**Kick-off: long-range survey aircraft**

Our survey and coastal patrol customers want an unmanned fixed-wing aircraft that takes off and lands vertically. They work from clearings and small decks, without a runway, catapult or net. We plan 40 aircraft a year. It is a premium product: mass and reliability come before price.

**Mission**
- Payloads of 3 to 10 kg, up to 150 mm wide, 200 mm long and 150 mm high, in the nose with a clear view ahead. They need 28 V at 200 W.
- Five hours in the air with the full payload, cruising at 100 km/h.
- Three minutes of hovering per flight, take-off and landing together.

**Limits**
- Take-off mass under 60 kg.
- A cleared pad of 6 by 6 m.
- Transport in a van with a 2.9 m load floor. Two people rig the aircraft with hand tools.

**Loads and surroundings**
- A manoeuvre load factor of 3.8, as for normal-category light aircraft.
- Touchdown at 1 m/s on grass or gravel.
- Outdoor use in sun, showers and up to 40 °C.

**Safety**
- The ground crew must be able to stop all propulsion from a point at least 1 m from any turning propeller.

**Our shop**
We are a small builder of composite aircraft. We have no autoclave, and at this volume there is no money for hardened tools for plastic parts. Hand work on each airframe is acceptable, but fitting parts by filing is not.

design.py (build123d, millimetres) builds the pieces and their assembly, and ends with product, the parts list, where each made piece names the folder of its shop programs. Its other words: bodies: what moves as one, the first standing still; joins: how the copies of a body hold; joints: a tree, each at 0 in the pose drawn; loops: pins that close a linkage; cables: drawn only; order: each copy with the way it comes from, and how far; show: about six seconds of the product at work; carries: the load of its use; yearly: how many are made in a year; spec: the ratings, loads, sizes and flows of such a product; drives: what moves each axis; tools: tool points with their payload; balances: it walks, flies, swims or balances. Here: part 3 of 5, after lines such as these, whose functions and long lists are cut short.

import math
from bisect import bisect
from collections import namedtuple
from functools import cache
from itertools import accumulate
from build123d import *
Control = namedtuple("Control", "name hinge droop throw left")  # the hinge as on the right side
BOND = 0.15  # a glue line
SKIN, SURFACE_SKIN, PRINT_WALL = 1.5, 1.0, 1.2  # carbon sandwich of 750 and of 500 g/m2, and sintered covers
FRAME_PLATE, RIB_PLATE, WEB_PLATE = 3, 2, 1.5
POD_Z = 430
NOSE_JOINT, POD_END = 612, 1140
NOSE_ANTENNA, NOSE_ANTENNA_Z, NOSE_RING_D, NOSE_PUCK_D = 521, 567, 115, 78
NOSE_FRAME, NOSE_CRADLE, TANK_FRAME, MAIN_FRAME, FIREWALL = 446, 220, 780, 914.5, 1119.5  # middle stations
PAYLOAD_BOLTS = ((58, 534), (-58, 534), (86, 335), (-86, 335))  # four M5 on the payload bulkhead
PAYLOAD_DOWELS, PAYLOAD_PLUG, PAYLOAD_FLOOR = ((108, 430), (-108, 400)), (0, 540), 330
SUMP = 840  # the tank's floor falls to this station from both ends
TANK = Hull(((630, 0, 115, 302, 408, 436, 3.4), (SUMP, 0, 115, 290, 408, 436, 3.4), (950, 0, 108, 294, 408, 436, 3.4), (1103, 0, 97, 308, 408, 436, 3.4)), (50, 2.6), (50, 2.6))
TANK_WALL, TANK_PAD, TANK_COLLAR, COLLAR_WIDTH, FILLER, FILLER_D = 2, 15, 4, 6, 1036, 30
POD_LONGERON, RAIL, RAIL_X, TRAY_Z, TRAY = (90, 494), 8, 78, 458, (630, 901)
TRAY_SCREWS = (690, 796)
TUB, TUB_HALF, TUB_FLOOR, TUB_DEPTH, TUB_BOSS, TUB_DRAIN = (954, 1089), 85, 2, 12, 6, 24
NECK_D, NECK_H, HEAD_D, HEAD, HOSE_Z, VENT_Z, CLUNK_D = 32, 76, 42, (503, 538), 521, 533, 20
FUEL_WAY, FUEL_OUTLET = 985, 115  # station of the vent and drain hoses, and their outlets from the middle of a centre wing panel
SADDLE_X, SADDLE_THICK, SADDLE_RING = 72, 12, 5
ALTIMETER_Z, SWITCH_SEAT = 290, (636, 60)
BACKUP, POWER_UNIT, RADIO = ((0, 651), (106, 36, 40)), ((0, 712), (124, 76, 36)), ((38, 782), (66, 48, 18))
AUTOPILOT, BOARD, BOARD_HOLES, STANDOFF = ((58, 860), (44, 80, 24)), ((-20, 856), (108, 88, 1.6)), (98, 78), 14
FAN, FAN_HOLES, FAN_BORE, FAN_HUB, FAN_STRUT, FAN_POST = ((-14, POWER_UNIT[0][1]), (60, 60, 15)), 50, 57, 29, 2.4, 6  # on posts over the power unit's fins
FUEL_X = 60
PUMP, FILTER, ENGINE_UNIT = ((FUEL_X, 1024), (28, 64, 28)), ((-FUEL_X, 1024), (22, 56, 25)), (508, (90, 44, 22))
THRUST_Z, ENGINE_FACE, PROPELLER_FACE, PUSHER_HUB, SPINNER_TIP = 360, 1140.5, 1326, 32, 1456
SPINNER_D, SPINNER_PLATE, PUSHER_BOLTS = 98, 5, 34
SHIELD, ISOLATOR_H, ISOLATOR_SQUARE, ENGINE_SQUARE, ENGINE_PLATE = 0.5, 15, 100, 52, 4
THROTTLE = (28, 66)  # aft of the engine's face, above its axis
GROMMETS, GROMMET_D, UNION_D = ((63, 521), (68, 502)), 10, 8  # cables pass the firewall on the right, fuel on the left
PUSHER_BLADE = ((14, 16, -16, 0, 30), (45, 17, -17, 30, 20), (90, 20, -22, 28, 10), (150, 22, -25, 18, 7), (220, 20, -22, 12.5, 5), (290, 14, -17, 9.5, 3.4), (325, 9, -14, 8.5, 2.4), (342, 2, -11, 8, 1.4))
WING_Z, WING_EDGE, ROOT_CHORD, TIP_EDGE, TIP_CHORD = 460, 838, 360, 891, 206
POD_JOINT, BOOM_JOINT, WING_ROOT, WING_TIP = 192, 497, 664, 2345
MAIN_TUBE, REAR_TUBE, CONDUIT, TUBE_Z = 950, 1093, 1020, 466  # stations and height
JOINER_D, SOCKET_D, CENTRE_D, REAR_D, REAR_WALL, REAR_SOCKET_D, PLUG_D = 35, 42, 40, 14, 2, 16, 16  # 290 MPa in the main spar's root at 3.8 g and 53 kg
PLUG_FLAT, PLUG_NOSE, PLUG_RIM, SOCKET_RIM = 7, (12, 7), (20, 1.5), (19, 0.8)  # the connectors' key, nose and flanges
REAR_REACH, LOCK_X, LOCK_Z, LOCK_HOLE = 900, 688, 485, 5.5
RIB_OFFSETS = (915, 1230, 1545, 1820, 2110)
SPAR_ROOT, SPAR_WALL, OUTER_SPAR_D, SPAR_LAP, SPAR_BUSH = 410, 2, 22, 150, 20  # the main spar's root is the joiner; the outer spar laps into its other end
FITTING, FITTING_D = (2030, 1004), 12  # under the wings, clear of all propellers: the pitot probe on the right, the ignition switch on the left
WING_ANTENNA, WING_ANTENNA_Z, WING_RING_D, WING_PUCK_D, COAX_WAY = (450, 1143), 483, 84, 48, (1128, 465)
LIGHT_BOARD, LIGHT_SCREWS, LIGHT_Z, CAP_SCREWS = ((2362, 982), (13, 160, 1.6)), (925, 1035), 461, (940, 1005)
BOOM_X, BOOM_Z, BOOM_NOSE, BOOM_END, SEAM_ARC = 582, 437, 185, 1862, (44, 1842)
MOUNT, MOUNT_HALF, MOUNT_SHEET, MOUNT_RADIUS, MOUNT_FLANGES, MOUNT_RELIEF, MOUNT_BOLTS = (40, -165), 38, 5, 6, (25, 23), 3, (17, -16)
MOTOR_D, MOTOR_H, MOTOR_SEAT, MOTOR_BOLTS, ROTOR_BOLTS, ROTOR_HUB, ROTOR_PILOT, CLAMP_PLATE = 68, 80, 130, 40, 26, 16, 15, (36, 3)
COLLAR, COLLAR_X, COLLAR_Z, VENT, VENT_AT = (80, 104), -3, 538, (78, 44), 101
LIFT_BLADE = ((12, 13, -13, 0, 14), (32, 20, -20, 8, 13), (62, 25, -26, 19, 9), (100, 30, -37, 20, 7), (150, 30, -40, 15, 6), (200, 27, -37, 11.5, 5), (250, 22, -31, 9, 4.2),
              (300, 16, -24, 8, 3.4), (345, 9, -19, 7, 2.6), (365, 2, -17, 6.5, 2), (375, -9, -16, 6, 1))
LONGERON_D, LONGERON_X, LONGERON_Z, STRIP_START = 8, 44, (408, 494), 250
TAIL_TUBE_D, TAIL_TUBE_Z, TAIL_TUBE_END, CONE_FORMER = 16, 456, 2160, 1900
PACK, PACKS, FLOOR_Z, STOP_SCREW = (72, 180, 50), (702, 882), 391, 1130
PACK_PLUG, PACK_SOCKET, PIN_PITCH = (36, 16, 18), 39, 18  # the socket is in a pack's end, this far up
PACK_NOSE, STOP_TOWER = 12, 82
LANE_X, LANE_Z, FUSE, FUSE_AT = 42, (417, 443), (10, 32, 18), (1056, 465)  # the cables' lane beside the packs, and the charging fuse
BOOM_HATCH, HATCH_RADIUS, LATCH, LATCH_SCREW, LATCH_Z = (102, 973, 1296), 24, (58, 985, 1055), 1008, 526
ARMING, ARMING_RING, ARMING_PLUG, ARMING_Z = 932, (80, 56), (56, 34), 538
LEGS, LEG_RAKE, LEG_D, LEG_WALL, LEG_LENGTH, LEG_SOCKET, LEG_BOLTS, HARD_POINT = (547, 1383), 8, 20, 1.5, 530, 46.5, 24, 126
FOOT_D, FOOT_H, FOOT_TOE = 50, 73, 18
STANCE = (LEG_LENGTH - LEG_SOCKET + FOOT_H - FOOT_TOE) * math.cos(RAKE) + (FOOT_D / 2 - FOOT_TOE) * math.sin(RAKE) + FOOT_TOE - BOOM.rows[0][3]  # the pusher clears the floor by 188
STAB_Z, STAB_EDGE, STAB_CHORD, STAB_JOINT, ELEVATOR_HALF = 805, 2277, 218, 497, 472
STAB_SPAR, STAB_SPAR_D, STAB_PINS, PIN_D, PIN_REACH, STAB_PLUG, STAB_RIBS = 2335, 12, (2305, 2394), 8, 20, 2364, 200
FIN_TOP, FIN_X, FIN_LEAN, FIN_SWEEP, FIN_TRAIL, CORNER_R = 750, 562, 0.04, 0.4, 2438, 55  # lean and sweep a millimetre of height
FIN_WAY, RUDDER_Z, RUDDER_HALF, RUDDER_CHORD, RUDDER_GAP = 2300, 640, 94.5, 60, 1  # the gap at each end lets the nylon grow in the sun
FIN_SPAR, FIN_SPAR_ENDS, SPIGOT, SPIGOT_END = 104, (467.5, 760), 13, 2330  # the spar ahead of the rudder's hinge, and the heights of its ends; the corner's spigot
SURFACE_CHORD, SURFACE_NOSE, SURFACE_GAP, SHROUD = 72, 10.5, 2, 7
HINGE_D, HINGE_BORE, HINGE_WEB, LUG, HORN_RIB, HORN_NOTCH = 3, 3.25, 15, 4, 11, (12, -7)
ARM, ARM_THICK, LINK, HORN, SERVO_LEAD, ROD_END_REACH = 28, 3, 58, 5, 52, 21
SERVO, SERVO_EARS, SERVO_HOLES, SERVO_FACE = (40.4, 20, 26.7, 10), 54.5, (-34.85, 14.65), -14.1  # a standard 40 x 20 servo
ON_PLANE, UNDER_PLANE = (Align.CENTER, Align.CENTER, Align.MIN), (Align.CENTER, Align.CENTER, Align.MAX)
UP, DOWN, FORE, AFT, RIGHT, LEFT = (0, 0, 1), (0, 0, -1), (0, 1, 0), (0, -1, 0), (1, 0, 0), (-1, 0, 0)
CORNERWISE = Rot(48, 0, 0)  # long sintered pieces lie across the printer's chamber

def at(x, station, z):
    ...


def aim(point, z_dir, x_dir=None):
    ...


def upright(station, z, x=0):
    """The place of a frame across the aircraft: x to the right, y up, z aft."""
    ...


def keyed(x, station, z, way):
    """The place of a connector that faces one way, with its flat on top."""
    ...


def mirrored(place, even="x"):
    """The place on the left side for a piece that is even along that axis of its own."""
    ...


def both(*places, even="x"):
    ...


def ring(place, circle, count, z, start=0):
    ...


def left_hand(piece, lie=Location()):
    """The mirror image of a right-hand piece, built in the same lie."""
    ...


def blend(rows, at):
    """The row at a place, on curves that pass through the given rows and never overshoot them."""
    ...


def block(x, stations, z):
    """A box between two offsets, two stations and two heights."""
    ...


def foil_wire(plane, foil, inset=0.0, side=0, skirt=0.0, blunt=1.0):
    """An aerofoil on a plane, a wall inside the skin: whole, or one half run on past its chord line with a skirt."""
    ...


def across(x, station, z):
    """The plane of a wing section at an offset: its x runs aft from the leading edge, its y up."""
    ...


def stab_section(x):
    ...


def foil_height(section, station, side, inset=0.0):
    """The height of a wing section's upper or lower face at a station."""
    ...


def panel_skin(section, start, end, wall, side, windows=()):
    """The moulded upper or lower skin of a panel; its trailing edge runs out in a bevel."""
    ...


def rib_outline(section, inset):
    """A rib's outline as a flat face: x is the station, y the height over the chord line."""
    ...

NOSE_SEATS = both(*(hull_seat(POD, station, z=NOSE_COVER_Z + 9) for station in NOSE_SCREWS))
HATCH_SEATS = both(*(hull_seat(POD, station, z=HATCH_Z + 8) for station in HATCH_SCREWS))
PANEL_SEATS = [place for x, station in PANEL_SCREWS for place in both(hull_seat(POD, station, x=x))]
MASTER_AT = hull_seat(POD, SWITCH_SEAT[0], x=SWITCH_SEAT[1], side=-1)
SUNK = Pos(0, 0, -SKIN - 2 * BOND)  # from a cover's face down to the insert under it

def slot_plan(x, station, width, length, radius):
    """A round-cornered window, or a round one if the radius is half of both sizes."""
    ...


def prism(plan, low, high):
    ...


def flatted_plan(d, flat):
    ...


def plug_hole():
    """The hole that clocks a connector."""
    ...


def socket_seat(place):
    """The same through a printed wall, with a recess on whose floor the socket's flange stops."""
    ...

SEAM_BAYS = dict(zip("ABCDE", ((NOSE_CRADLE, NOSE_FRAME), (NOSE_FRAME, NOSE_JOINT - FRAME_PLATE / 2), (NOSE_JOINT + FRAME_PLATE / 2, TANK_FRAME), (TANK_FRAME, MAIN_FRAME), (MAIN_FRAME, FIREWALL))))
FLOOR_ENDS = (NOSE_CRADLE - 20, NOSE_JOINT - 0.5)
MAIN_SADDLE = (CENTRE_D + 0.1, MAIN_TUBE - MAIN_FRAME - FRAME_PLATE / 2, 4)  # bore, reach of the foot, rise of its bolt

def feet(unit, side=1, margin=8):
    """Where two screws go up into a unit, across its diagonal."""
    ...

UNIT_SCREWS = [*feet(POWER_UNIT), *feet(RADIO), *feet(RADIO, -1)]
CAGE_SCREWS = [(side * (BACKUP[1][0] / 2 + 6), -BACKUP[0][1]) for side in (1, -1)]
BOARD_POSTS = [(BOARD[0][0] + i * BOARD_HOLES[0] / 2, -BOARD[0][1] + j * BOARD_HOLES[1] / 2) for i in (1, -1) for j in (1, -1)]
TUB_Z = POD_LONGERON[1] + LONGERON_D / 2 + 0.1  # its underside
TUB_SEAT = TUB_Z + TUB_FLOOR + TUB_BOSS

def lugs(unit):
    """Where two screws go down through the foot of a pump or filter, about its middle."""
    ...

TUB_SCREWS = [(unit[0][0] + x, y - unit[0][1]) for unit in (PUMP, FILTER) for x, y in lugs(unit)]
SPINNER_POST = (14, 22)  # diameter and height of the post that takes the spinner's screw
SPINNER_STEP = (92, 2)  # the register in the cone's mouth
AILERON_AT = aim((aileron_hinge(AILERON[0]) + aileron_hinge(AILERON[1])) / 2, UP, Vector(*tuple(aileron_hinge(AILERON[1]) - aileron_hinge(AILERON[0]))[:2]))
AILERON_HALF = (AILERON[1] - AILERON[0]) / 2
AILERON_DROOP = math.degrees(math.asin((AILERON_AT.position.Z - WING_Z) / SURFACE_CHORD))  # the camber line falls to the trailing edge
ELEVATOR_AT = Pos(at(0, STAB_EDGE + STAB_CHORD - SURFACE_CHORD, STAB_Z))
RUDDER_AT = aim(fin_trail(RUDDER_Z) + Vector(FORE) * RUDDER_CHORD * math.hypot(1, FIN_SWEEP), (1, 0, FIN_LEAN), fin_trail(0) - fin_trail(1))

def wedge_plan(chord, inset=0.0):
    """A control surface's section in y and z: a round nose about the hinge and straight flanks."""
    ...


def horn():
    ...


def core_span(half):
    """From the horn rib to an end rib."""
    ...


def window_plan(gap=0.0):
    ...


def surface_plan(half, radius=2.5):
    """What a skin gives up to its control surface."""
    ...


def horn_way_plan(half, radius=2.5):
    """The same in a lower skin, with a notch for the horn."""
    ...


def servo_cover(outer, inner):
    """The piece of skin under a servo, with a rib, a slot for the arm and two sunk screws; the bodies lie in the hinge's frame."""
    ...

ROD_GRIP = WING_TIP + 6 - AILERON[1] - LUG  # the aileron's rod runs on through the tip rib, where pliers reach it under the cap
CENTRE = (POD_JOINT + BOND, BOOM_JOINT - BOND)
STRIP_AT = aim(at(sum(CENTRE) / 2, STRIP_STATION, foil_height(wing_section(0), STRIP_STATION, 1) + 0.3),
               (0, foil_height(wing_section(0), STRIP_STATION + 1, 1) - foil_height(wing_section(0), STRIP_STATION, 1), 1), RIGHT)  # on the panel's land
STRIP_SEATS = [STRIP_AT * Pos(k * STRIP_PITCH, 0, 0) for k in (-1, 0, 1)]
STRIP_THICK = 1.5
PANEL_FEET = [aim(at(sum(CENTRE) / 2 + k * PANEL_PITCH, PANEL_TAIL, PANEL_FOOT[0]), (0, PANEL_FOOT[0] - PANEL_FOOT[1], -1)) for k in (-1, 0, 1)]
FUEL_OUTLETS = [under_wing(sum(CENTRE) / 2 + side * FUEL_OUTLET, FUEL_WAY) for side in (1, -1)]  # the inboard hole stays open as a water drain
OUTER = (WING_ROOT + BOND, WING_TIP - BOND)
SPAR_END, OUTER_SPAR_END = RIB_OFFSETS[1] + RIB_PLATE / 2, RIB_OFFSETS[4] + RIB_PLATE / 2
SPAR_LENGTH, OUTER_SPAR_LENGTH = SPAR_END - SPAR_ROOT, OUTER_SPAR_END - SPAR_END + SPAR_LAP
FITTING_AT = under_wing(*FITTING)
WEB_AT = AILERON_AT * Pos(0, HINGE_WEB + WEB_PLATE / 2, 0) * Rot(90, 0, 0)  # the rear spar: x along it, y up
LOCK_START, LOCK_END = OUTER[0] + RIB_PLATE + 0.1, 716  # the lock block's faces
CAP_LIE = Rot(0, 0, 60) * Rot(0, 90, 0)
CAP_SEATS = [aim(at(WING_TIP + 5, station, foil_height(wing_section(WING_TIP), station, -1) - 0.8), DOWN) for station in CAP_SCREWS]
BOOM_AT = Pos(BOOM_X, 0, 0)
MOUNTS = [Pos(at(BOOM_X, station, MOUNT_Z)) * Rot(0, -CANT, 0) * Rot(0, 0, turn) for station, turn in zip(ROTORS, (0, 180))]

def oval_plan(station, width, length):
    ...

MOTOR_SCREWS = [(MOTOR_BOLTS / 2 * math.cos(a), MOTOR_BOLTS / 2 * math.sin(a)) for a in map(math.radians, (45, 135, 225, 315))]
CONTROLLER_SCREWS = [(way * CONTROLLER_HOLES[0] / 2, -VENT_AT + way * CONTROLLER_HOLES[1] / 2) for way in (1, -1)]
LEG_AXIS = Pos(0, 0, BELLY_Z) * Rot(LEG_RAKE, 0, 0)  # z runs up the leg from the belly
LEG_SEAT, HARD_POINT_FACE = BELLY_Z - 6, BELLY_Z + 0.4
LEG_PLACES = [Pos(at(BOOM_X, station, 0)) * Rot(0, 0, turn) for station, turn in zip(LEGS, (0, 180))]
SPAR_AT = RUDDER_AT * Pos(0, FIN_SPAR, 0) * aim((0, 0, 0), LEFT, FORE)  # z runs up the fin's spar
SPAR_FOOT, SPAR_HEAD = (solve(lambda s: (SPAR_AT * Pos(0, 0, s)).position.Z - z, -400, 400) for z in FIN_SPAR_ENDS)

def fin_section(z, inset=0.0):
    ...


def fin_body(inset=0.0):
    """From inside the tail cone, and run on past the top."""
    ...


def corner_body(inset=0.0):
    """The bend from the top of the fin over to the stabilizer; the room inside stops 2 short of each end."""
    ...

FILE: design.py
@cache
def make_right_rudder_cover():
    return servo_cover(*(RUDDER_AT.inverse() * body for body in (fin_body(), fin_body(PRINT_WALL))))


def make_left_rudder_cover():
    return left_hand(make_right_rudder_cover())


def make_rudder():
    with BuildPart() as rudder:
        extrude(wedge_plan(RUDDER_CHORD), RUDDER_HALF, both=True)
        with Locations((0, -RUDDER_CHORD, 0)):
            Box(400, 4, 10, mode=Mode.SUBTRACT)
        for side in (1, -1):
            add(Pos(side * RUDDER_HALF / 2, 0, 0) * extrude(wedge_plan(RUDDER_CHORD, 1), RUDDER_HALF / 2 - 3, both=True, mode=Mode.PRIVATE), mode=Mode.SUBTRACT)
        add(horn())
        with Locations(aim((0, 0, 0), RIGHT)):
            Hole(HINGE_BORE / 2)
        with Locations(aim((0, -16, 0), RIGHT)):
            Hole(4)  # lets the powder out
    return rudder.part


STAB_LOCK = aim(at(STAB_JOINT + 10, STAB_PINS[0], STAB_Z - 10), DOWN)


@cache
def make_right_tail_corner():
    """A spigot goes into the fin's shells, and takes the head of its spar"""
    mouth = Face(foil_wire(*fin_section(FIN_TOP, SKIN + BOND), SKIN + BOND))
    with BuildPart() as corner:
        add(corner_body())
        add(Solid.extrude(mouth, -SPIGOT * Plane(SPAR_AT).z_dir) & block((0, 700), (0, SPIGOT_END), (700, 800)))
        with BuildPart(mode=Mode.SUBTRACT):
            add(corner_body(PRINT_WALL))
            with Locations(*(aim(at(STAB_JOINT, station, STAB_Z), RIGHT) for station in STAB_PINS)):
                Cylinder(PIN_D / 2 + 2.5, PIN_REACH + 3, align=ON_PLANE, mode=Mode.SUBTRACT)
            with Locations(STAB_LOCK):
                Cylinder(5, 14, mode=Mode.SUBTRACT)
            with Locations(SPAR_AT * Pos(0, 0, SPAR_HEAD + 3)):
                Box(50, 50, 40, align=UNDER_PLANE, mode=Mode.SUBTRACT)
        with Locations(*(aim(at(STAB_JOINT, station, STAB_Z), RIGHT) for station in STAB_PINS)):
            Hole(PIN_D / 2 + 0.12, PIN_REACH + 1)
        add(socket_seat(keyed(STAB_JOINT, STAB_PLUG, STAB_Z, LEFT)), mode=Mode.SUBTRACT)
        with Locations(STAB_LOCK):
            Hole(1.7, 10)
            Cylinder(3.3, 12, align=ON_PLANE, mode=Mode.SUBTRACT)
        with Locations(SPAR_AT * Pos(0, 0, SPAR_HEAD + 0.5)):
            Cylinder(TAIL_TUBE_D / 2 + 0.1, 40, align=UNDER_PLANE, mode=Mode.SUBTRACT)
        with Locations(at(FIN_X, FIN_WAY, FIN_TOP + 3)):
            Cylinder(8, 2 * SPIGOT, align=UNDER_PLANE, mode=Mode.SUBTRACT)
    return corner.part


def make_left_tail_corner():
    return left_hand(make_right_tail_corner())


STAB = (BOND - STAB_JOINT, STAB_JOINT - BOND)


def stab_cuts(side):
    hinge = Pos(0, 0, -STAB_Z) * ELEVATOR_AT
    return [hinge * plan for plan in ((surface_plan(ELEVATOR_HALF),) if side > 0 else (horn_way_plan(ELEVATOR_HALF), window_plan()))]


def make_stabilizer_top():
    return panel_skin(stab_section, *STAB, SKIN, 1, stab_cuts(1))


def make_stabilizer_bottom():
    return panel_skin(stab_section, *STAB, SKIN, -1, stab_cuts(-1))


def stab_rib(end, holes, thick):
    with BuildPart() as rib:
        with BuildSketch():
            add(rib_outline(stab_section(0), SKIN + BOND + 0.02))
            with Locations((end + 100, 0)):
                Rectangle(200, 100, mode=Mode.SUBTRACT)
            for station, d in ((STAB_SPAR, STAB_SPAR_D + 0.2), *holes):
                with Locations((station, 0)):
                    Circle(d / 2, mode=Mode.SUBTRACT)
            with Locations((STAB_PLUG, 0)):
                add(plug_hole(), mode=Mode.SUBTRACT)
        extrude(amount=thick / 2, both=True)
    return rib.part


HINGE_STATION = -ELEVATOR_AT.position.Y


def make_stabilizer_end_rib():
    return stab_rib(STAB_EDGE + STAB_CHORD, (*((station, PIN_D + 0.1) for station in STAB_PINS), (HINGE_STATION, HINGE_D + 0.1)), RIB_PLATE)


def make_stabilizer_rib():
    return stab_rib(HINGE_STATION - HINGE_WEB - WEB_PLATE - 0.1, ((STAB_PINS[0], 16),), RIB_PLATE)


def make_stabilizer_web():
    depth = 2 * (foil_height(stab_section(0), HINGE_STATION - HINGE_WEB, 1, SKIN + BOND) - STAB_Z)
    with BuildPart() as web:
        Box(2 * ELEVATOR_HALF - 0.2, depth, WEB_PLATE)
    return web.part


PIN_LENGTH = PIN_REACH + STAB_JOINT - ELEVATOR_HALF + 3


def make_stabilizer_pin():
    """Its tip, on z = 0, goes into the tail corner and takes the lock screw"""
    with BuildPart() as pin:
        Cylinder(PIN_D / 2, PIN_LENGTH, align=UNDER_PLANE)
        chamfer(pin.faces().sort_by(Axis.Z)[-1].edges(), 1)
        with Locations(aim((0, 0, 10 - PIN_REACH), RIGHT)):
            Hole(1.5)  # M3
    return pin.part


# ---------------------------------------------------------------- bought parts, to their catalogue sizes

def cap_screw(d, length):
    """ISO 4762"""
    head, key = {2: (3.8, 1.5), 3: (5.5, 2.5), 4: (7, 3), 5: (8.5, 4), 6: (10, 5)}[d]
    with BuildPart() as screw:
        Cylinder(head / 2, d, align=ON_PLANE)
        Cylinder(d / 2, length, align=UNDER_PLANE)
        with BuildSketch(Plane.XY.offset(d)):
            RegularPolygon(key / 2, 6, major_radius=False)
        extrude(amount=-0.55 * d, mode=Mode.SUBTRACT)
    return screw.part


def make_nose_bolt():
    """M5 x 12 with a captive washer."""
    with BuildPart() as bolt:
        add(Pos(0, 0, 1) * cap_screw(5, 12))
        Cylinder(7.5, 1, align=ON_PLANE)
    return bolt.part


def button_screw(d, length):
    """ISO 7380"""
    with BuildPart() as screw:
        Cone(0.95 * d, 0.55 * d, 0.55 * d, align=ON_PLANE)
        Cylinder(d / 2, length, align=UNDER_PLANE)
        with BuildSketch(Plane.XY.offset(0.55 * d)):
            RegularPolygon(0.32 * d, 6, major_radius=False)
        extrude(amount=-0.35 * d, mode=Mode.SUBTRACT)
    return screw.part


def tapping_screw(d, length):
    with BuildPart() as screw:
        with BuildSketch(Plane.XZ):
            Polygon((0, -length), (0.1 * d, -length), (d / 2, 0.8 * d - length), (d / 2, 0), (0.95 * d, 0), (0.95 * d, 0.48 * d), (0.62 * d, 0.83 * d), (0, 0.83 * d), align=None)
        revolve(axis=Axis.Z)
        with Locations((0, 0, 0.83 * d)):
            for turn in (0, 90):
                Box(d, 0.2 * d, 0.8 * d, rotation=(0, 0, turn), mode=Mode.SUBTRACT)
    return screw.part


def thumb_screw(length):
    """DIN 653, M5"""
    with BuildPart() as screw:
        Cylinder(10, 4, align=ON_PLANE)
        chamfer(screw.faces().sort_by(Axis.Z)[-1].edges(), 0.6)
        Cylinder(2.5, length, align=UNDER_PLANE)
    return screw.part


def lock_nut(d):
    """ISO 10511"""
    flats, body, height = {3: (5.5, 2.4, 4), 6: (10, 5.2, 7)}[d]
    with BuildPart() as nut:
        with BuildSketch():
            RegularPolygon(flats / 2, 6, major_radius=False)
        extrude(amount=body)
        Cylinder(0.46 * flats, height, align=ON_PLANE)
        Hole(d / 2)
    return nut.part


def plain_nut(d):
    """ISO 4032"""
    flats, height = {3: (5.5, 2.4), 8: (13, 6.8)}[d]
    with BuildPart() as nut:
        with BuildSketch():
            RegularPolygon(flats / 2, 6, major_radius=False)
        extrude(amount=height)
        Hole(d / 2)
    return nut.part


def bush(bore, *steps):
    """Rings of (diameter, from, to) about one bore: washers, inserts, clinch nuts."""
    with BuildPart() as piece:
        for d, low, high in steps:
            with Locations((0, 0, low)):
                Cylinder(d / 2, high - low, align=ON_PLANE)
        if bore:
            Hole(bore / 2)
    return piece.part


def make_grommet():
    panel = (FRAME_PLATE + SHIELD) / 2
    return bush(5.2, (GROMMET_D - 0.1, -panel - 1, panel), (GROMMET_D + 5, panel, panel + 2))


def make_standoff():
    with BuildPart() as post:
        with BuildSketch():
            RegularPolygon(2.75, 6, major_radius=False)
            Circle(1.5, mode=Mode.SUBTRACT)
        extrude(amount=STANDOFF)
    return post.part


def make_servo_case():
    """The ears' underside lies on z = 0, the output on the z axis."""
    length, width, below, above = SERVO
    with BuildPart() as case:
        with BuildSketch(Plane.XY.offset(-below)):
            with Locations((sum(SERVO_HOLES) / 2, 0)):
                RectangleRounded(length, width, 1.5)
        extrude(amount=below + above)
        with BuildSketch():
            with Locations((sum(SERVO_HOLES) / 2, 0)):
                RectangleRounded(SERVO_EARS, width - 2, 1.5)
            with Locations(*((x, y) for x in SERVO_HOLES for y in (5, -5))):
                Circle(1.6, mode=Mode.SUBTRACT)
        extrude(amount=2.5)
        with Locations((0, 0, above)):
            Cylinder(6.5, 1.6, align=ON_PLANE)
            Hole(3, 6)
    return case.part


def make_servo_arm():
    level = HORN / 2 - ARM_THICK - SERVO_FACE
    with BuildPart() as arm:
        with Locations((0, 0, SERVO[3] - 5.95)):
            Cylinder(2.95, level - SERVO[3] + 6, align=ON_PLANE)
        with Locations((0, 0, level - 1.9)):
            Cylinder(5, 2, align=ON_PLANE)
        with BuildSketch(Plane.XY.offset(level)):
            Circle(5)
            with Locations((ARM / 2, 0)):
                SlotCenterToCenter(ARM, 7.5)
            with Locations((ARM, 0)):
                Circle(1.55, mode=Mode.SUBTRACT)
        extrude(amount=ARM_THICK)
    return arm.part


def make_rod_end():
    with BuildPart() as eye:
        Cylinder(6, 4.5)
        with Locations(aim((ROD_END_REACH, 0, 0), RIGHT)):
            Cylinder(2.8, 14, align=UNDER_PLANE)
            Cylinder(2.1, 16, align=UNDER_PLANE)
            Hole(1.5, 10.5)
        Sphere(4, mode=Mode.SUBTRACT)
    return eye.part


def make_rod_end_ball():
    with BuildPart() as ball:
        Sphere(3.97)
        Box(10, 10, 6, mode=Mode.INTERSECT)
        Hole(1.54)
    return ball.part


def make_motor_stator():
    with BuildPart() as stator:
        add(bush(12.06, (56, 0, 8), (26, 8, 14), (58, 14, 64), (24, 64, MOTOR_H - 6.1)))
        with Locations(*MOTOR_SCREWS):
            Hole(2, 7.8)
    return stator.part


ROTOR_SCREWS = [(ROTOR_BOLTS / 2 * math.cos(a), ROTOR_BOLTS / 2 * math.sin(a)) for a in map(math.radians, (45, 135, 225, 315))]


def make_motor_bell():
    with BuildPart() as bell:
        add(bush(0, (MOTOR_D, 11, MOTOR_H)))
        chamfer(bell.faces().sort_by(Axis.Z)[-1].edges(), 3)
        Cylinder(29.5, MOTOR_H - 6, align=ON_PLANE, mode=Mode.SUBTRACT)
        with PolarLocations(24, 8, 22.5):
            Hole(4)
        add(bush(0, (12, 1, MOTOR_H), (CLAMP_PLATE[0], MOTOR_H - 1, MOTOR_SEAT), (ROTOR_PILOT, MOTOR_SEAT, MOTOR_SEAT + ROTOR_HUB + CLAMP_PLATE[1] + 5)))
        with Locations(*((x, y, MOTOR_SEAT) for x, y in ROTOR_SCREWS)):
            Hole(2, 14)
    return bell.part

def propeller(rows, hub_d, hub_h, bore, bolts):
    """Two blades along y that pull toward +z when they turn anticlockwise about it."""
    wires = []
    for k in range(19):
        r, lead, trail, pitch, thick = blend(rows, rows[0][0] + (rows[-1][0] - rows[0][0]) * math.sin(math.pi / 2 * k / 18) ** 1.25)
        c, s = math.cos(math.radians(pitch)), math.sin(math.radians(pitch))
        chord = (lead - trail) / c
        wires.append(foil_wire(Plane((-lead, r, hub_h / 2 + lead * s / c), x_dir=(c, 0, -s), z_dir=AFT), (chord, thick, 0.03 * chord * min(pitch / 6, 1), 0.5)))
    blade = Solid.make_loft(wires)
    with BuildPart() as piece:
        Cylinder(hub_d / 2, hub_h, align=ON_PLANE)
        with PolarLocations(0, 2):
            add(blade)
        Hole(bore / 2)
        circle, count, start, d = bolts
        with PolarLocations(circle / 2, count, start):
            Hole(d / 2)
    return piece.part


@cache
def make_anticlockwise_rotor():
    return propeller(LIFT_BLADE, 40, ROTOR_HUB, ROTOR_PILOT + 0.1, (ROTOR_BOLTS, 4, 45, 4.3))


def make_clockwise_rotor():
    return left_hand(make_anticlockwise_rotor())


def make_pusher():
    return propeller(PUSHER_BLADE, 56, PUSHER_HUB, 10.1, (PUSHER_BOLTS, 6, 0, 5.3))


def unit_box(size, holes=(), fins=0, radius=3):
    """A boxed unit on z = 0, with M3 holes in its floor and cooling fins on its lid."""
    width, length, height = size
    with BuildPart() as box:
        with BuildSketch():
            RectangleRounded(width, length, radius)
        extrude(amount=height)
        chamfer(box.faces().sort_by(Axis.Z)[-1].edges(), 1)
        if fins:
            with Locations((0, 0, height)):
                with GridLocations((width - 8) / fins, 0, fins, 1):
                    Box((width - 8) / fins - 2, length + 2, 10, mode=Mode.SUBTRACT)
        if holes:
            with Locations(*holes):
                Hole(1.5, 8)
    return box.part


def own_feet(unit, margin=8):
    return feet(((0, 0), unit[1]), margin=margin)


CONTROLLER_FEET = [(x, y + VENT_AT) for x, y in CONTROLLER_SCREWS]
ENGINE_UNIT_FEET = [(side * (ENGINE_UNIT[1][0] / 2 - 10), 14) for side in (1, -1)]
ALTIMETER_FEET, PUCK_FEET = [(10, 6), (-10, 6)], [(15, 0), (-15, 0)]
FAN_SEAT, FAN_THREAD, FAN_LIP = POWER_UNIT[1][2] + FAN_POST, 12, 2
FAN_SCREWS = [(FAN[0][0] + i * FAN_HOLES / 2, j * FAN_HOLES / 2) for i in (1, -1) for j in (1, -1)]


def make_power_unit():
    """Its fan blows down onto the fins, and the air goes on aft over the radios."""
    with BuildPart() as box:
        add(unit_box(POWER_UNIT[1], own_feet(POWER_UNIT), 16))
        with Locations(*((x, y, FAN_SEAT + FAN_LIP) for x, y in FAN_SCREWS)):
            Cylinder(7.5, FAN_THREAD + FAN_LIP, align=UNDER_PLANE)
            Hole(2, FAN_THREAD + FAN_LIP)
        with BuildSketch(Plane.XY.offset(FAN_SEAT)):  # the posts' lips centre the fan
            with Locations((FAN[0][0], 0)):
                RectangleRounded(FAN[1][0] + 0.2, FAN[1][1] + 0.2, 4)
        extrude(amount=FAN_LIP + 1, taper=-15, mode=Mode.SUBTRACT)
    return box.part


def make_fan_frame():
    """Its outlet, with the motor's struts, lies on z = 0."""
    width, length, depth = FAN[1]
    with BuildPart() as frame:
        with BuildSketch():
            RectangleRounded(width, length, 4)
            Circle(FAN_BORE / 2, mode=Mode.SUBTRACT)
            with GridLocations(FAN_HOLES, FAN_HOLES, 2, 2):
                Circle(2.15, mode=Mode.SUBTRACT)
        extrude(amount=depth)
        with BuildSketch():
            Circle(FAN_HUB / 2)
            with PolarLocations(FAN_BORE / 4, 3, 180):
                Rectangle(FAN_BORE / 2 + 1, 4)
        extrude(amount=FAN_STRUT)
    return frame.part


def make_fan_impeller():
    low, high = FAN_STRUT + 0.4, FAN[1][2] - 0.5
    with BuildPart() as impeller:
        with Locations((0, 0, (low + high) / 2)):
            Cylinder(FAN_HUB / 2, high - low)
            with PolarLocations((FAN_HUB + FAN_BORE) / 4, 7):
                Box((FAN_BORE - FAN_HUB) / 2 + 4, 14, 1, rotation=(40, 0, 0))
            Cylinder(FAN_BORE / 2 - 0.8, high - low, mode=Mode.INTERSECT)
    return impeller.part


def inline_unit(unit):
    """A pump or filter: a can on a foot, with a hose tail at each end."""
    width, length, _ = unit[1]
    with BuildPart() as piece:
        add(prism(slot_plan(0, 0, width + 14, length - 12, 3), 0, 3))
        Box(width - 8, length - 16, 10, align=ON_PLANE)
        with Locations(aim((0, 0, HOSE_Z - TUB_SEAT), FORE)):
            Cylinder(width / 2 - 1, length - 2)
            Cylinder(2.5, length + 12)
        with Locations(*lugs(unit)):
            Hole(1.7, 4)
    return piece.part


def puck(d, height):
    with BuildPart() as antenna:
        Cylinder(d / 2, height, align=ON_PLANE)
        fillet(antenna.faces().sort_by(Axis.Z)[-1].edges(), 0.6 * height)
        with Locations(*PUCK_FEET):
            Hole(1.5, 7)
    return antenna.part


def make_altimeter():
    """Its back lies on z = 0; it looks along -y."""
    with BuildPart() as unit:
        add(unit_box((30, 24, 22), ALTIMETER_FEET))
        with Locations(aim((0, -12, 11), AFT)):
            Cylinder(8, 5, align=ON_PLANE)
    return unit.part


def toggle_switch():
    with BuildPart() as switch:
        add(bush(0, (15, 0, 2), (12, -5, 0), (11, -15, -5), (3.5, 2, 13)))
    return switch.part


def make_filler_neck():
    return bush(FILLER_D - 6, (FILLER_D - 0.1, -6, 0), (FILLER_D + 8, 0, 3), (NECK_D, 3, NECK_H))


NECK_THREAD = TANK.rows[0][5] + NECK_H - HEAD[0]
VENT_WAY = Vector(-TUB_DRAIN, FILLER - FUEL_WAY, 0).normalized()


def make_tank_head():
    """Screws onto the neck. The tank is filled and emptied through its dry-break valve, and a float shuts its vent."""
    height = HEAD[1] - HEAD[0]
    with BuildPart() as head:
        add(bush(0, (HEAD_D, 0, height), (24, height, height + 8)))
        Cylinder(NECK_D / 2, NECK_THREAD, align=ON_PLANE, mode=Mode.SUBTRACT)
        for way, z, d in ((AFT, HOSE_Z, 5), (VENT_WAY, VENT_Z, 4.5)):
            with Locations(aim((0, 0, z - HEAD[0]), way)):
                Cylinder(d / 2, HEAD_D / 2 + 8, align=ON_PLANE)
    return head.part


def make_fuel_clunk():
    with BuildPart() as clunk:
        Sphere(CLUNK_D / 2)
    return clunk.part


def make_fuel_union():
    """Its hexagon lies on z = 0."""
    with BuildPart() as union:
        with BuildSketch():
            RegularPolygon(6.5, 6, major_radius=False)
        extrude(amount=4)
        add(bush(0, (UNION_D, -16, 0), (5, -24, 12)))
        Hole(1.6)
    return union.part


def connector_plug(panel):
    """Its flange stops behind a panel of that thickness. Its keyed nose floats by half a millimetre."""
    d, length = PLUG_NOSE
    with BuildPart() as plug:
        extrude(flatted_plan(d, d / 2 - 1), length - 1.5)
        extrude(plug.faces().sort_by(Axis.Z)[-1], 1.5, taper=30)  # lead-in
        extrude(flatted_plan(PLUG_D, PLUG_FLAT), -14)
        add(bush(0, (PLUG_RIM[0], -panel - PLUG_RIM[1], -panel)))
    return plug.part


def connector_socket(rim, depth):
    """Its flange begins that far behind its face."""
    d, length = PLUG_NOSE
    with BuildPart() as socket:
        extrude(flatted_plan(PLUG_D, PLUG_FLAT), -16)
        add(bush(0, (rim[0], -depth - rim[1], -depth)))
        extrude(flatted_plan(d + 0.5, d / 2 - 0.75), -length - 1, mode=Mode.SUBTRACT)
        chamfer(socket.faces().sort_by(Axis.Z)[-1].inner_wires().edges(), 0.6)
    return socket.part


def pack_nose(gap=0.0):
    """The tapered nose of a battery plug, narrower at the top; its two contacts lie sunk in it."""
    width, height, _ = PACK_PLUG
    with BuildPart() as nose:
        with BuildSketch():
            Trapezoid(width + 2 * gap, height + 2 * gap, 81)
        extrude(amount=PACK_NOSE + gap, taper=7)
        with Locations((0, 0, PACK_NOSE + gap)):
            with GridLocations(PIN_PITCH, 0, 2, 1):
                Hole(4, PACK_NOSE - 1)
    return nose.part


def make_lift_battery():
    """A socket in its front and a plug on its rear, joined inside, so that packs stack in parallel and fit one way only."""
    front, rear = (aim((0, way * PACK[1] / 2, PACK_SOCKET), AFT, RIGHT) for way in (1, -1))
    with BuildPart() as pack:
        add(unit_box(PACK))
        add(front * pack_nose(0.2), mode=Mode.SUBTRACT)
        add(rear * pack_nose())
    return pack.part


def make_pack_plug():
    with BuildPart() as plug:
        add(prism(slot_plan(0, 0, *PACK_PLUG[:2], 3), -PACK_PLUG[2], 0))
        add(pack_nose())
    return plug.part


def make_arming_socket():
    with BuildPart() as socket:
        add(prism(slot_plan(0, 0, *PACK_PLUG[:2], 3), -PACK_PLUG[2], 0))
        with GridLocations(PIN_PITCH, 0, 2, 1):
            Hole(4, 14)
    return socket.part


def make_arming_plug():
    with BuildPart() as plug:
        add(prism(oval_plan(0, *ARMING_PLUG), 0, 35))
        fillet(plug.faces().sort_by(Axis.Z)[-1].edges(), 3)
        for side in (1, -1):  # finger grips
            with Locations(aim((0, side * (ARMING_PLUG[1] / 2 + 1), 26.5), RIGHT)):
                Cylinder(4.5, ARMING_PLUG[0], mode=Mode.SUBTRACT)
        with GridLocations(PIN_PITCH, 0, 2, 1):
            Cylinder(4, 13, align=UNDER_PLANE)
    return plug.part


def make_pitot_probe():
    """Its mast stands on z = 0, and its tube points along x."""
    mast, reach = 60, 90
    with BuildPart() as probe:
        with Locations(aim((-6, 0, mast), RIGHT)):
            Cylinder(4, reach + 6, align=ON_PLANE)
        chamfer(probe.faces().sort_by(Axis.X)[-1].edges(), 2.2)
        with Locations(aim((reach, 0, mast), RIGHT)):
            Hole(1, 30)
        add(bush(0, (15, 0, 2), (FITTING_D, -5, 0), (11, -15, -5), (7, 2, mast)))
    return probe.part


def make_foot():
    """A spring of cellular polyurethane under a cup; the tube's end stands on z = 0."""
    with BuildPart() as foot:
        Cylinder(FOOT_D / 2, FOOT_H, align=UNDER_PLANE)
        fillet(foot.faces().sort_by(Axis.Z)[0].edges(), FOOT_TOE)
        Cylinder(13, 30, align=ON_PLANE)
        Cylinder(0.97 * LEG_D / 2, 31, align=ON_PLANE, mode=Mode.SUBTRACT)  # stretched over the tube
    return foot.part


def make_link_antenna():
    with BuildPart() as strip:
        Box(6, 62, 1, align=ON_PLANE)
    return strip.part


def make_isolator():
    with BuildPart() as mount:
        add(bush(0, (20, 0, ISOLATOR_H), (6, -10, ISOLATOR_H + 18)))
    return mount.part


# The engine: its origin is the middle of its mounting face
CRANKCASE, CYLINDER_AT, GENERATOR, MUFFLER, TAIL_PIPE = (78, 114, 76), 62, (117.5, 179.5), (72, -88), (68, 142)
AIR_BOX, CRANK_END = (100, -15.5, 54.5, 88, 135), PROPELLER_FACE - ENGINE_FACE
THROTTLE_EARS, THROTTLE_FACE = (THROTTLE[0] - 8.5, THROTTLE[0] + 19.5), 33


def make_crankcase():
    width, length, height = CRANKCASE
    with BuildPart() as case:
        with BuildSketch(Plane.XZ):
            RectangleRounded(width, height, 12)
        extrude(amount=length)
        with Locations(aim(at(0, length, 0), AFT)):
            Cylinder(30, GENERATOR[0] - length, align=ON_PLANE)
        for way in (RIGHT, LEFT):
            with Locations(aim(at(0, CYLINDER_AT, 0), way, UP)):
                Cylinder(23, 112, align=ON_PLANE)
                Cylinder(8, 126, align=ON_PLANE)  # spark plug cap with its coil
                with Locations(*((0, 0, 48 + 7 * k) for k in range(10))):
                    Box(68, 62, 2)
                with Locations((34, 0, 76)):
                    Box(12, 10, 2)  # carries the shroud
        with Locations(at(0, THROTTLE[0], 0)):
            Cylinder(18, AIR_BOX[3], align=ON_PLANE)
        for station in THROTTLE_EARS:
            add(block((THROTTLE_FACE - 6, THROTTLE_FACE), (station - 2.3, station + 2.3), (30, THROTTLE[1] + 5)))
            with Locations(aim(at(THROTTLE_FACE, station, THROTTLE[1]), RIGHT)):
                Hole(1, 7)
        with Locations(at(0, THROTTLE[0], AIR_BOX[3])):
            Hole(13, 44)
        with Locations(aim(at(0, THROTTLE[0], THROTTLE[1]), RIGHT)):
            Hole(2.53, 19)
        with Locations(aim(at(0, GENERATOR[0], 0), AFT)):
            Hole(15.03, 40)
        with Locations(aim((0, 0, 0), FORE, RIGHT)):
            with GridLocations(ENGINE_SQUARE, ENGINE_SQUARE, 2, 2):
                Hole(3, 12)
    return case.part


@cache
def make_right_cylinder_shroud():
    """Air comes in through a scoop below the pod's outline and a window beside it, passes the fins and leaves at the rear."""
    def scoop(inset):
        """Seen from the side, about the floor of the shroud"""
        with BuildSketch(Plane.YZ.offset(56 + inset)) as outline:
            Polygon((inset - 1, inset - 41), (inset - 1, inset - 102), (inset - 20, inset - 96), (inset - 46, inset - 41), align=None)
        return extrude(outline.sketch, 52 - 2 * inset, dir=RIGHT, mode=Mode.PRIVATE)

    def plan(inset, past):
        with BuildSketch() as outline:
            with BuildLine():
                ThreePointArc((108 - inset, past - 1), (124 - inset, -34), (131 - inset, -70))
                Polyline((131 - inset, -70), (131 - inset, -107 - past), (42 - past, -107 - past), (42 - past, past - 1), (108 - inset, past - 1))
            make_face()
        return outline.sketch
    with BuildPart() as shroud:
        extrude(plan(0, 0), 42, both=True)
        fillet([e for e in shroud.edges() if abs(e.center().Z) > 41 and e.center().X > 115], 9)
        room = extrude(plan(2, 1), 40, both=True, mode=Mode.PRIVATE)
        add(room.fillet(7, [e for e in room.edges() if abs(e.center().Z) > 39 and e.center().X > 115]), mode=Mode.SUBTRACT)
        add(scoop(0))
        add(scoop(2), mode=Mode.SUBTRACT)
        add(block((42, 107), (1, 3), (-42, 41)))  # closed behind the firewall
        add(block((109, 140), (0, 30), (-32, 32)), mode=Mode.SUBTRACT)
        with Locations(at(TAIL_PIPE[0], CYLINDER_AT + 4, -41)):
            Hole(12, 3)  # for the exhaust stub
    return shroud.part


def make_left_cylinder_shroud():
    return left_hand(make_right_cylinder_shroud())


def make_air_box():
    width, front, rear, low, high = AIR_BOX
    with BuildPart() as box:
        add(prism(slot_plan(0, (front + rear) / 2, width, rear - front, 16), low, high))
        fillet(box.faces().sort_by(Axis.Z)[-1].edges(), 6)
        add(prism(slot_plan(0, rear, CRANKCASE[0], 22, 4), low, high - 10))
        with Locations(aim(at(0, 53, high + 2), AFT)):  # injector
            Cylinder(13, 44)
            with Locations((0, 0, 22), (0, 0, -22)):
                Sphere(12.9)
        with Locations(at(0, 75, CRANKCASE[2] / 2)):
            Cylinder(6, high - CRANKCASE[2] / 2, align=ON_PLANE)
    return box.part


def make_muffler():
    station, z = MUFFLER
    with BuildPart() as muffler:
        with Locations(aim(at(0, station, z), RIGHT)):
            Cylinder(26, 192)
        fillet(muffler.edges().filter_by(GeomType.CIRCLE), 8)
        with Locations(*(at(side * TAIL_PIPE[0], CYLINDER_AT + 4, z) for side in (1, -1))):
            Cylinder(11, -z - 34, align=ON_PLANE)
        with Locations(aim(at(*TAIL_PIPE, z), AFT)):
            Cylinder(10, TAIL_PIPE[1] - station, align=UNDER_PLANE)
            Hole(8.8, 40)
    return muffler.part


def make_generator():
    """Along z from its front face."""
    length = GENERATOR[1] - GENERATOR[0]
    with BuildPart() as drum:
        Cylinder(SPINNER_D / 2, length, align=ON_PLANE)
        chamfer(drum.edges().filter_by(GeomType.CIRCLE), 1.5)
        Hole(15.2)
        with Locations((0, 0, length)):
            Hole(24.5, 14)
            with PolarLocations(37, 10):
                Hole(5, 10)
    return drum.part


def make_crankshaft():
    """Along z from the propeller's face."""
    with BuildPart() as shaft:
        add(bush(0, (30, GENERATOR[0] - 39.9 - CRANK_END, 0), (48, -19, 0), (56, -5, 0), (10, 0, 12)))
        with PolarLocations(PUSHER_BOLTS / 2, 6):
            Hole(2.5, 16)
    return shaft.part


def make_butterfly():
    """Its shaft lies along z and ends in the coupling for the servo."""
    with BuildPart() as valve:
        add(bush(0, (5, -17, 19), (9, 18.2, 26.5)))
        with Locations(aim((0, 0, 0), RIGHT)):
            Cylinder(12.7, 1.2)
        with Locations((0, 0, 26.5)):
            Hole(2.4, 4)
    return valve.part


def make_throttle_servo():
    """Its ears lie on z = 0 and its output points down."""
    with BuildPart() as case:
        with Locations((5.5, 0, -4)):
            Box(22.8, 12, 22, align=ON_PLANE)
        with Locations((5.5, 0, 0)):
            Box(32.5, 12, 2, align=ON_PLANE)
        with Locations(*((station - THROTTLE[0], 0, 0) for station in THROTTLE_EARS)):
            Hole(1.1, 3)
        with Locations((0, 0, -4)):
            Hole(2.45, 4)
    return case.part


# ---------------------------------------------------------------- where the copies stand: the right side first, then the left

HOME, ON_LEGS = Location(), Pos(0, 0, STANCE)
CONTROLS = [Control("right aileron", AILERON_AT, AILERON_DROOP, 20, False), Control("left aileron", AILERON_AT, AILERON_DROOP, 20, True),
            Control("elevator", ELEVATOR_AT, 0, 25, False), Control("right rudder", RUDDER_AT, 0, 25, False), Control("left rudder", RUDDER_AT, 0, 25, True)]
AILERONS, ELEVATOR, RUDDERS, SKINNED = CONTROLS[:2], CONTROLS[2:3], CONTROLS[3:], CONTROLS[:3]
TURNED_OVER = Rot(0, 180, 0)


def hinged(controls, *places, even="y", drooped=False):
    """Places given in the hinge's frame, for each of these controls."""
    rights = [(control, control.hinge * Rot(control.droop * drooped, 0, 0) * place) for control in controls for place in places]
    return [mirrored(place, even) if control.left else place for control, place in rights]


def linked(*places, even="y"):
    """Places at the servo arm's end and then at the horn's, in the line of the pushrod."""
    ends = lambda control: [Pos(0, y, 0) * Rot(control.droop, 0, 0) * Pos(0, 0, -ARM) * Rot(-control.droop, 0, 0) * place for y, place in zip((LINK, 0), places)]
    return [place for control in CONTROLS for place in hinged([control], *ends(control), even=even)]


def on_mounts(*places):
    return both(*(mount * place for mount in MOUNTS for place in places))


def sideways(x, station, z, way=RIGHT):
    return aim(at(x, station, z), way)


def rib_at(x, z=WING_Z):
    return across(x, 0, z).location


def from_below(x, y, z):
    return aim((x, y, z), DOWN)


TRAY_TOP = TRAY_Z + RIB_PLATE
BOARD_Z = TRAY_TOP + STANDOFF
FIRE_FRONT, FIRE_BACK, BULKHEAD_BACK = FIREWALL - FRAME_PLATE / 2, FIREWALL + FRAME_PLATE / 2 + SHIELD, NOSE_JOINT + FRAME_PLATE
ENGINE_AT, HUB_AT = Pos(at(0, ENGINE_FACE, THRUST_Z)), upright(PROPELLER_FACE, THRUST_Z)
SPINNER_AT = HUB_AT * Pos(0, 0, PUSHER_HUB)
THROTTLE_AT = ENGINE_AT * aim(at(0, *THROTTLE), RIGHT, UP)
CORNERS = [(i, j) for i in (1, -1) for j in (1, -1)]
ISOLATORS = [upright(FIRE_BACK, THRUST_Z + j * ISOLATOR_SQUARE / 2, i * ISOLATOR_SQUARE / 2) for i, j in CORNERS]
SADDLE_BOLTS = [*both(sideways(SADDLE_X, MAIN_FRAME - FRAME_PLATE / 2, TUBE_Z + MAIN_SADDLE[2], FORE)), *both(sideways(SADDLE_X, FIRE_BACK, TUBE_Z, AFT))]
ALTIMETER_PLACE, ENGINE_UNIT_PLACE = upright(BULKHEAD_BACK, ALTIMETER_Z), aim(at(0, FIRE_FRONT, ENGINE_UNIT[0]), FORE, LEFT)
PUCKS = [Pos(at(0, NOSE_ANTENNA, NOSE_ANTENNA_Z)), *both(Pos(at(*WING_ANTENNA, WING_ANTENNA_Z)))]
LEG_AXES = [place * LEG_AXIS for place in LEG_PLACES]
LEG_FEET = [place * aim((side * LEG_BOLTS, 0, 0), DOWN) for place in LEG_PLACES for side in (1, -1)]
MOUNT_ENDS = [aim((side * MOUNT_BOLTS[0], y, MOUNT_BOLTS[1]), FORE if y > 0 else AFT) for y in MOUNT for side in (1, -1)]
COVER_SEATS = [*NOSE_SEATS, *HATCH_SEATS, *PANEL_SEATS]
WING_PLUGS = [*both(keyed(CENTRE[1], CONDUIT, TUBE_Z, RIGHT)), *both(keyed(OUTER[0], CONDUIT, TUBE_Z, LEFT)), keyed(STAB[0], STAB_PLUG, STAB_Z, LEFT)]
NOSE_PLUG, FACING = keyed(0, NOSE_JOINT, PAYLOAD_PLUG[1], AFT), Pos(0, 0, BOND) * TURNED_OVER
UNION_AT, CLUNK_AT = upright(FIRE_BACK, HOSE_Z, -FUEL_X), at(0, SUMP, TANK.rows[1][3] + TANK_WALL + CLUNK_D / 2 + 0.03)
FUEL_MASTS = both(FUEL_OUTLETS[0], even="y")  # the tub's drain on the right, the tank's vent on the left
FUSE_X = LONGERON_X + LONGERON_D / 2 - FUSE[0] / 2  # against the outer cheek
ALONG_HINGE = aim((0, 0, 0), RIGHT, FORE)
ROTOR_SEATS = on_mounts(Pos(0, 0, MOTOR_SEAT))  # right front, right rear, left front, left rear


def surface_ends(control):
    return [turn * Pos((AILERON_HALF if control in AILERONS else ELEVATOR_HALF) - SURFACE_GAP - 2, 0, 0) for turn in (HOME, TURNED_OVER)]


def core_places(half):
    return [Pos(side * sum(core_span(half)) / 2, 0, 0) for side in (1, -1)]


def handed(name, place, lie=HOME):
    """The places of a right-hand piece and of its mirror image."""
    return {f"Right {name}": [place * lie.inverse()], f"Left {name}": [mirrored(place) * lie.inverse()]}


PLACES = {
    **{name: [HOME] for name in ("Nose bottom", "Nose top", "Nose cover", "Nose lip", "Antenna base", "Pod bottom", "Pod top", "Main hatch", "Access panel",
                                 "Front hatch lip", "Panel lip", "Fuel tank", "Fuel tub", "Stabilizer top", "Stabilizer bottom")},
    **{f"Seam strip {letter}": both(Pos(0, 0, POD_Z), even="z") for letter in SEAM_BAYS},
    **handed("hatch lip", HOME), **handed("antenna panel", HOME), **handed("wing top", HOME), **handed("wing bottom", HOME), **handed("lock block", HOME),
    **handed("tip rib", HOME), **handed("tail corner", HOME), **handed("fitting pad", HOME),
    **handed("boom top", BOOM_AT), **handed("aileron cover", AILERON_AT), **handed("rudder cover", RUDDER_AT),
    **handed("pod fairing", HOME, CORNERWISE), **handed("inner fairing", HOME, CORNERWISE), **handed("outer fairing", HOME, CORNERWISE),
    **handed("tip cap", HOME, CAP_LIE),
    # pod
    "Nose cradle": [upright(NOSE_CRADLE, 0)], "Nose frame": [upright(NOSE_FRAME, 0)], "Nose ring": [upright(NOSE_JOINT - FRAME_PLATE / 2, 0)],
    "Payload floor": [Pos(at(0, sum(FLOOR_ENDS) / 2, PAYLOAD_FLOOR + FRAME_PLATE / 2 + 0.05))],
    "Front bulkhead": [upright(NOSE_JOINT + FRAME_PLATE / 2, 0)], "Tank frame": [upright(TANK_FRAME, 0)], "Main frame": [upright(MAIN_FRAME, 0)],
    "Firewall": [upright(FIREWALL, 0)], "Heat shield": [upright(FIRE_BACK - SHIELD / 2, 0)], "Grommet": [upright(FIREWALL + SHIELD / 2, z, x) for x, z in GROMMETS],
    "Front tank collar": [upright(TANK_FRAME, 0)], "Rear tank collar": [upright(MAIN_FRAME, 0)],
    "Tank pad": [upright(station, TANK.rows[0][4] - 3) for station in (BULKHEAD_BACK + TANK_PAD / 2, FIRE_FRONT - TANK_PAD / 2)],
    "Pod longeron": both(upright((NOSE_JOINT + FIREWALL + FRAME_PLATE / 2) / 2, POD_LONGERON[1], POD_LONGERON[0])),
    "Tray rail": both(Pos(RAIL_X, 0, TRAY_Z - RAIL / 2)),
    "Main saddle": both(aim(at(SADDLE_X, MAIN_TUBE, TUBE_Z), RIGHT, FORE), even="z"), "Rear saddle": both(aim(at(SADDLE_X, REAR_TUBE, TUBE_Z), LEFT, AFT), even="z"),
    "Saddle washer": SADDLE_BOLTS, "Saddle bolt, thread lock": [place * Pos(0, 0, 1.6) for place in SADDLE_BOLTS],
    "Nose bolt": [sideways(x, NOSE_JOINT - FRAME_PLATE, z, FORE) for x, z in PAYLOAD_BOLTS],
    "Flanged insert": [*(sideways(x, BULKHEAD_BACK, z, AFT) for x, z in PAYLOAD_BOLTS), *both(from_below(BOOM_X, -STOP_SCREW, FLOOR_Z + 0.1))],
    "Nose dowel": [sideways(x, BULKHEAD_BACK, z, FORE) for x, z in PAYLOAD_DOWELS],
    "Cover screw": [seat * Pos(0, 0, 0.03) for seat in COVER_SEATS], "Cover insert": [seat * SUNK * Pos(0, 0, -0.5) for seat in COVER_SEATS],
    "Avionics tray": [Pos(0, 0, TRAY_Z + RIB_PLATE / 2)],
    "Tray screw": both(*(Pos(at(RAIL_X, station, TRAY_TOP)) for station in TRAY_SCREWS)),
    "Backup battery": [Pos(at(*BACKUP[0], TRAY_TOP))], "Battery cage": [Pos(at(*BACKUP[0], TRAY_TOP))], "Cage screw": [from_below(x, y, TRAY_Z) for x, y in CAGE_SCREWS],
    "Power unit": [Pos(at(*POWER_UNIT[0], TRAY_TOP))], "Radio": both(Pos(at(*RADIO[0], TRAY_TOP))),
    **{name: [Pos(at(*FAN[0], TRAY_TOP + FAN_SEAT))] for name in ("Fan frame", "Fan impeller")},
    "Fan screw": [Pos(at(*POWER_UNIT[0], TRAY_TOP)) * Pos(x, y, FAN_SEAT + FAN[1][2]) for x, y in FAN_SCREWS],
    "Autopilot pad": [Pos(at(*AUTOPILOT[0], TRAY_TOP + 2.5))], "Autopilot": [Pos(at(*AUTOPILOT[0], TRAY_TOP + 5))],
    "Distribution board": [Pos(at(*BOARD[0], BOARD_Z))], "Standoff": [Pos(x, y, TRAY_TOP) for x, y in BOARD_POSTS],
    "Board screw": [Pos(x, y, BOARD_Z + BOARD[1][2]) for x, y in BOARD_POSTS],
    "Unit screw": [from_below(x, y, TRAY_Z) for x, y in (*UNIT_SCREWS, *BOARD_POSTS)],
    "Fuel pump": [Pos(at(*PUMP[0], TUB_SEAT))], "Fuel filter": [Pos(at(*FILTER[0], TUB_SEAT))],
    "Tub insert": [Pos(x, y, TUB_SEAT) for x, y in TUB_SCREWS], "Tub screw": [Pos(x, y, TUB_SEAT + 3) for x, y in TUB_SCREWS],
    "Filler neck": [Pos(at(0, FILLER, TANK.rows[0][5]))], "Neck grommet": [Pos(at(0, FILLER, TUB_Z))], "Tank head": [Pos(at(0, FILLER, HEAD[0]))], "Fuel clunk": [Pos(CLUNK_AT)],
    "Fuel union": [UNION_AT], "Union nut": [UNION_AT * from_below(0, 0, -FRAME_PLATE - SHIELD)], "Fuel mast": FUEL_MASTS,
    "Engine control unit": [ENGINE_UNIT_PLACE], "Laser altimeter": [ALTIMETER_PLACE], "Master switch": [MASTER_AT],
    "Frame screw": [*(ENGINE_UNIT_PLACE * from_below(x, y, -FRAME_PLATE - SHIELD) for x, y in ENGINE_UNIT_FEET), *(ALTIMETER_PLACE * from_below(x, y, -FRAME_PLATE) for x, y in ALTIMETER_FEET),
                    *(PUCKS[0] * from_below(x, y, -5) for x, y in PUCK_FEET)],
    "Nose antenna": PUCKS[:1], "Wing antenna": PUCKS[1:], "Antenna screw": [puck_at * from_below(x, y, -3) for puck_at in PUCKS[1:] for x, y in PUCK_FEET],
    "Connector plug": WING_PLUGS, "Connector socket": [plug * FACING for plug in WING_PLUGS], "Payload plug": [NOSE_PLUG], "Payload socket": [NOSE_PLUG * FACING],
    # engine
    "Isolator": ISOLATORS, "Isolator insert": [place * from_below(0, 0, -FRAME_PLATE - SHIELD) for place in ISOLATORS],
    "Engine nut": [place * Pos(0, 0, ISOLATOR_H + ENGINE_PLATE) for place in ISOLATORS],
    "Engine plate": [upright(ENGINE_FACE - ENGINE_PLATE / 2, THRUST_Z)],
    "Engine screw, thread lock": [sideways(i * ENGINE_SQUARE / 2, ENGINE_FACE - ENGINE_PLATE, THRUST_Z + j * ENGINE_SQUARE / 2, FORE) for i, j in CORNERS],
    **{name: [ENGINE_AT] for name in ("Engine crankcase", "Engine air box", "Engine muffler")}, **handed("cylinder shroud", ENGINE_AT),
    "Starter-generator": [upright(ENGINE_FACE + GENERATOR[0], THRUST_Z)], "Engine crankshaft": [HUB_AT * Rot(0, 0, 30)], "Throttle butterfly": [THROTTLE_AT],
    "Throttle servo case": [ENGINE_AT * aim(at(THROTTLE_FACE, *THROTTLE), RIGHT, AFT)], "Throttle servo output": [THROTTLE_AT],
    "Throttle screw, thread lock": [ENGINE_AT * sideways(THROTTLE_FACE + 2, station, THROTTLE[1]) for station in THROTTLE_EARS],
    "Pusher propeller": [aim(SPINNER_AT.position, FORE, UP)], "Spinner plate": [SPINNER_AT * Rot(0, 0, 30)], "Pusher screw, thread lock": ring(SPINNER_AT, PUSHER_BOLTS, 6, SPINNER_PLATE, 30),
    "Spinner": [SPINNER_AT * Pos(0, 0, SPINNER_PLATE - SPINNER_STEP[1])], "Spinner screw, thread lock": [SPINNER_AT * Pos(0, 0, SPINNER_POST[1] + 5.2)],
    # centre wing
    "Centre spar tube": [sideways(0, MAIN_TUBE, TUBE_Z)], "Rear spar tube": [aim(at(0, REAR_TUBE, TUBE_Z), RIGHT, FORE)],
    **{name: [HOME, Pos(-sum(CENTRE), 0, 0)] for name in ("Centre top", "Centre bottom", "Panel rail")},
    "Centre rib": both(rib_at(CENTRE[0] + RIB_PLATE / 2), rib_at(CENTRE[1] - RIB_PLATE / 2), even="z"),
    "Panel strip": both(STRIP_AT * Pos(0, 0, STRIP_THICK / 2)), "Strip screw": both(*(seat * Pos(0, 0, STRIP_THICK) for seat in STRIP_SEATS)), "Panel screw": both(*PANEL_FEET),
    # outer wings
    "Main spar": both(sideways(SPAR_END - SPAR_LENGTH / 2, MAIN_TUBE, TUBE_Z)), "Outer spar": both(sideways(OUTER_SPAR_END - OUTER_SPAR_LENGTH / 2, MAIN_TUBE, TUBE_Z)),
    "Spar bush": both(*(sideways(SPAR_END - depth, MAIN_TUBE, TUBE_Z) for depth in (SPAR_LAP - SPAR_BUSH / 2, SPAR_BUSH / 2))), "Rear web": both(WEB_AT, even="z"),
    "Pitot probe": [FITTING_AT], "Ignition switch": [mirrored(FITTING_AT, "y")],
    "Rear socket": both(sideways((LOCK_END - 12 + RIB_OFFSETS[0] + RIB_PLATE / 2) / 2, REAR_TUBE, TUBE_Z)),
    "Root rib": both(rib_at(OUTER[0] + RIB_PLATE / 2), even="z"),
    **{name: both(rib_at(x), even="z") for name, x in zip(("Joiner rib", "Rib A", "Rib B", "Rib C", "Rib D"), RIB_OFFSETS)},
    "Wing lock screw": both(Pos(at(LOCK_X, REAR_TUBE, LOCK_Z))),
    "Insert M5": [place for side in range(2) for place in both(Pos(at(LOCK_X, REAR_TUBE, LOCK_Z)), BOOM_AT * Pos(at(0, LATCH_SCREW, LATCH_Z - 2)),
                                                                *(foot * Pos(0, 0, -HARD_POINT_FACE) for foot in LEG_FEET))[6 * side:6 * side + 6]],

    "Green light board": [Pos(at(*LIGHT_BOARD[0], LIGHT_Z))], "Red light board": [mirrored(Pos(at(*LIGHT_BOARD[0], LIGHT_Z)))],
    "Light screw": both(*(Pos(at(LIGHT_BOARD[0][0], station, LIGHT_Z + LIGHT_BOARD[1][2])) for station in LIGHT_SCREWS)),
    "Link antenna": both(Pos(at(WING_TIP + 27.5, LIGHT_SCREWS[1] + 9, LIGHT_Z + 0.05))), "Cap screw": both(*CAP_SEATS),
    # controls
    "Aileron skin": hinged(AILERONS, HOME, TURNED_OVER, even="x", drooped=True), "Elevator skin": hinged(ELEVATOR, HOME, TURNED_OVER), "Rudder": hinged(RUDDERS, HOME, even="x"),
    "End rib": [place for control in SKINNED for place in hinged([control], *surface_ends(control), even="z", drooped=True)],
    "Aileron core": hinged(AILERONS, *core_places(AILERON_HALF), even="x", drooped=True), "Elevator core": hinged(ELEVATOR, *core_places(ELEVATOR_HALF)),
    "Horn rib": hinged(SKINNED, HOME, even="x", drooped=True), "Hinge lug": hinged(SKINNED, HOME, even="x"),
    "Hinge rib": hinged(AILERONS, *(Pos(side * (AILERON_HALF + LUG / 2), 0, 0) for side in (1, -1)), even="x"),
    "Aileron rod": hinged(AILERONS, Pos(ROD_GRIP / 2, 0, 0) * ALONG_HINGE), "Elevator rod": hinged(ELEVATOR, ALONG_HINGE), "Rudder rod": hinged(RUDDERS, ALONG_HINGE),
    "Servo bracket": hinged(CONTROLS, HOME, even="z"), "Servo case": hinged(CONTROLS, Pos(SERVO_FACE, LINK, 0) * ALONG_HINGE),
    "Servo arm": [place for control in CONTROLS for place in hinged([control], Pos(SERVO_FACE, LINK, 0) * Rot(control.droop, 0, 0) * aim((0, 0, 0), RIGHT, DOWN))],
    "Servo screw": hinged(CONTROLS, *(aim((SERVO_FACE + 2.5, LINK + y, z), RIGHT) for y in SERVO_HOLES for z in (5, -5))),
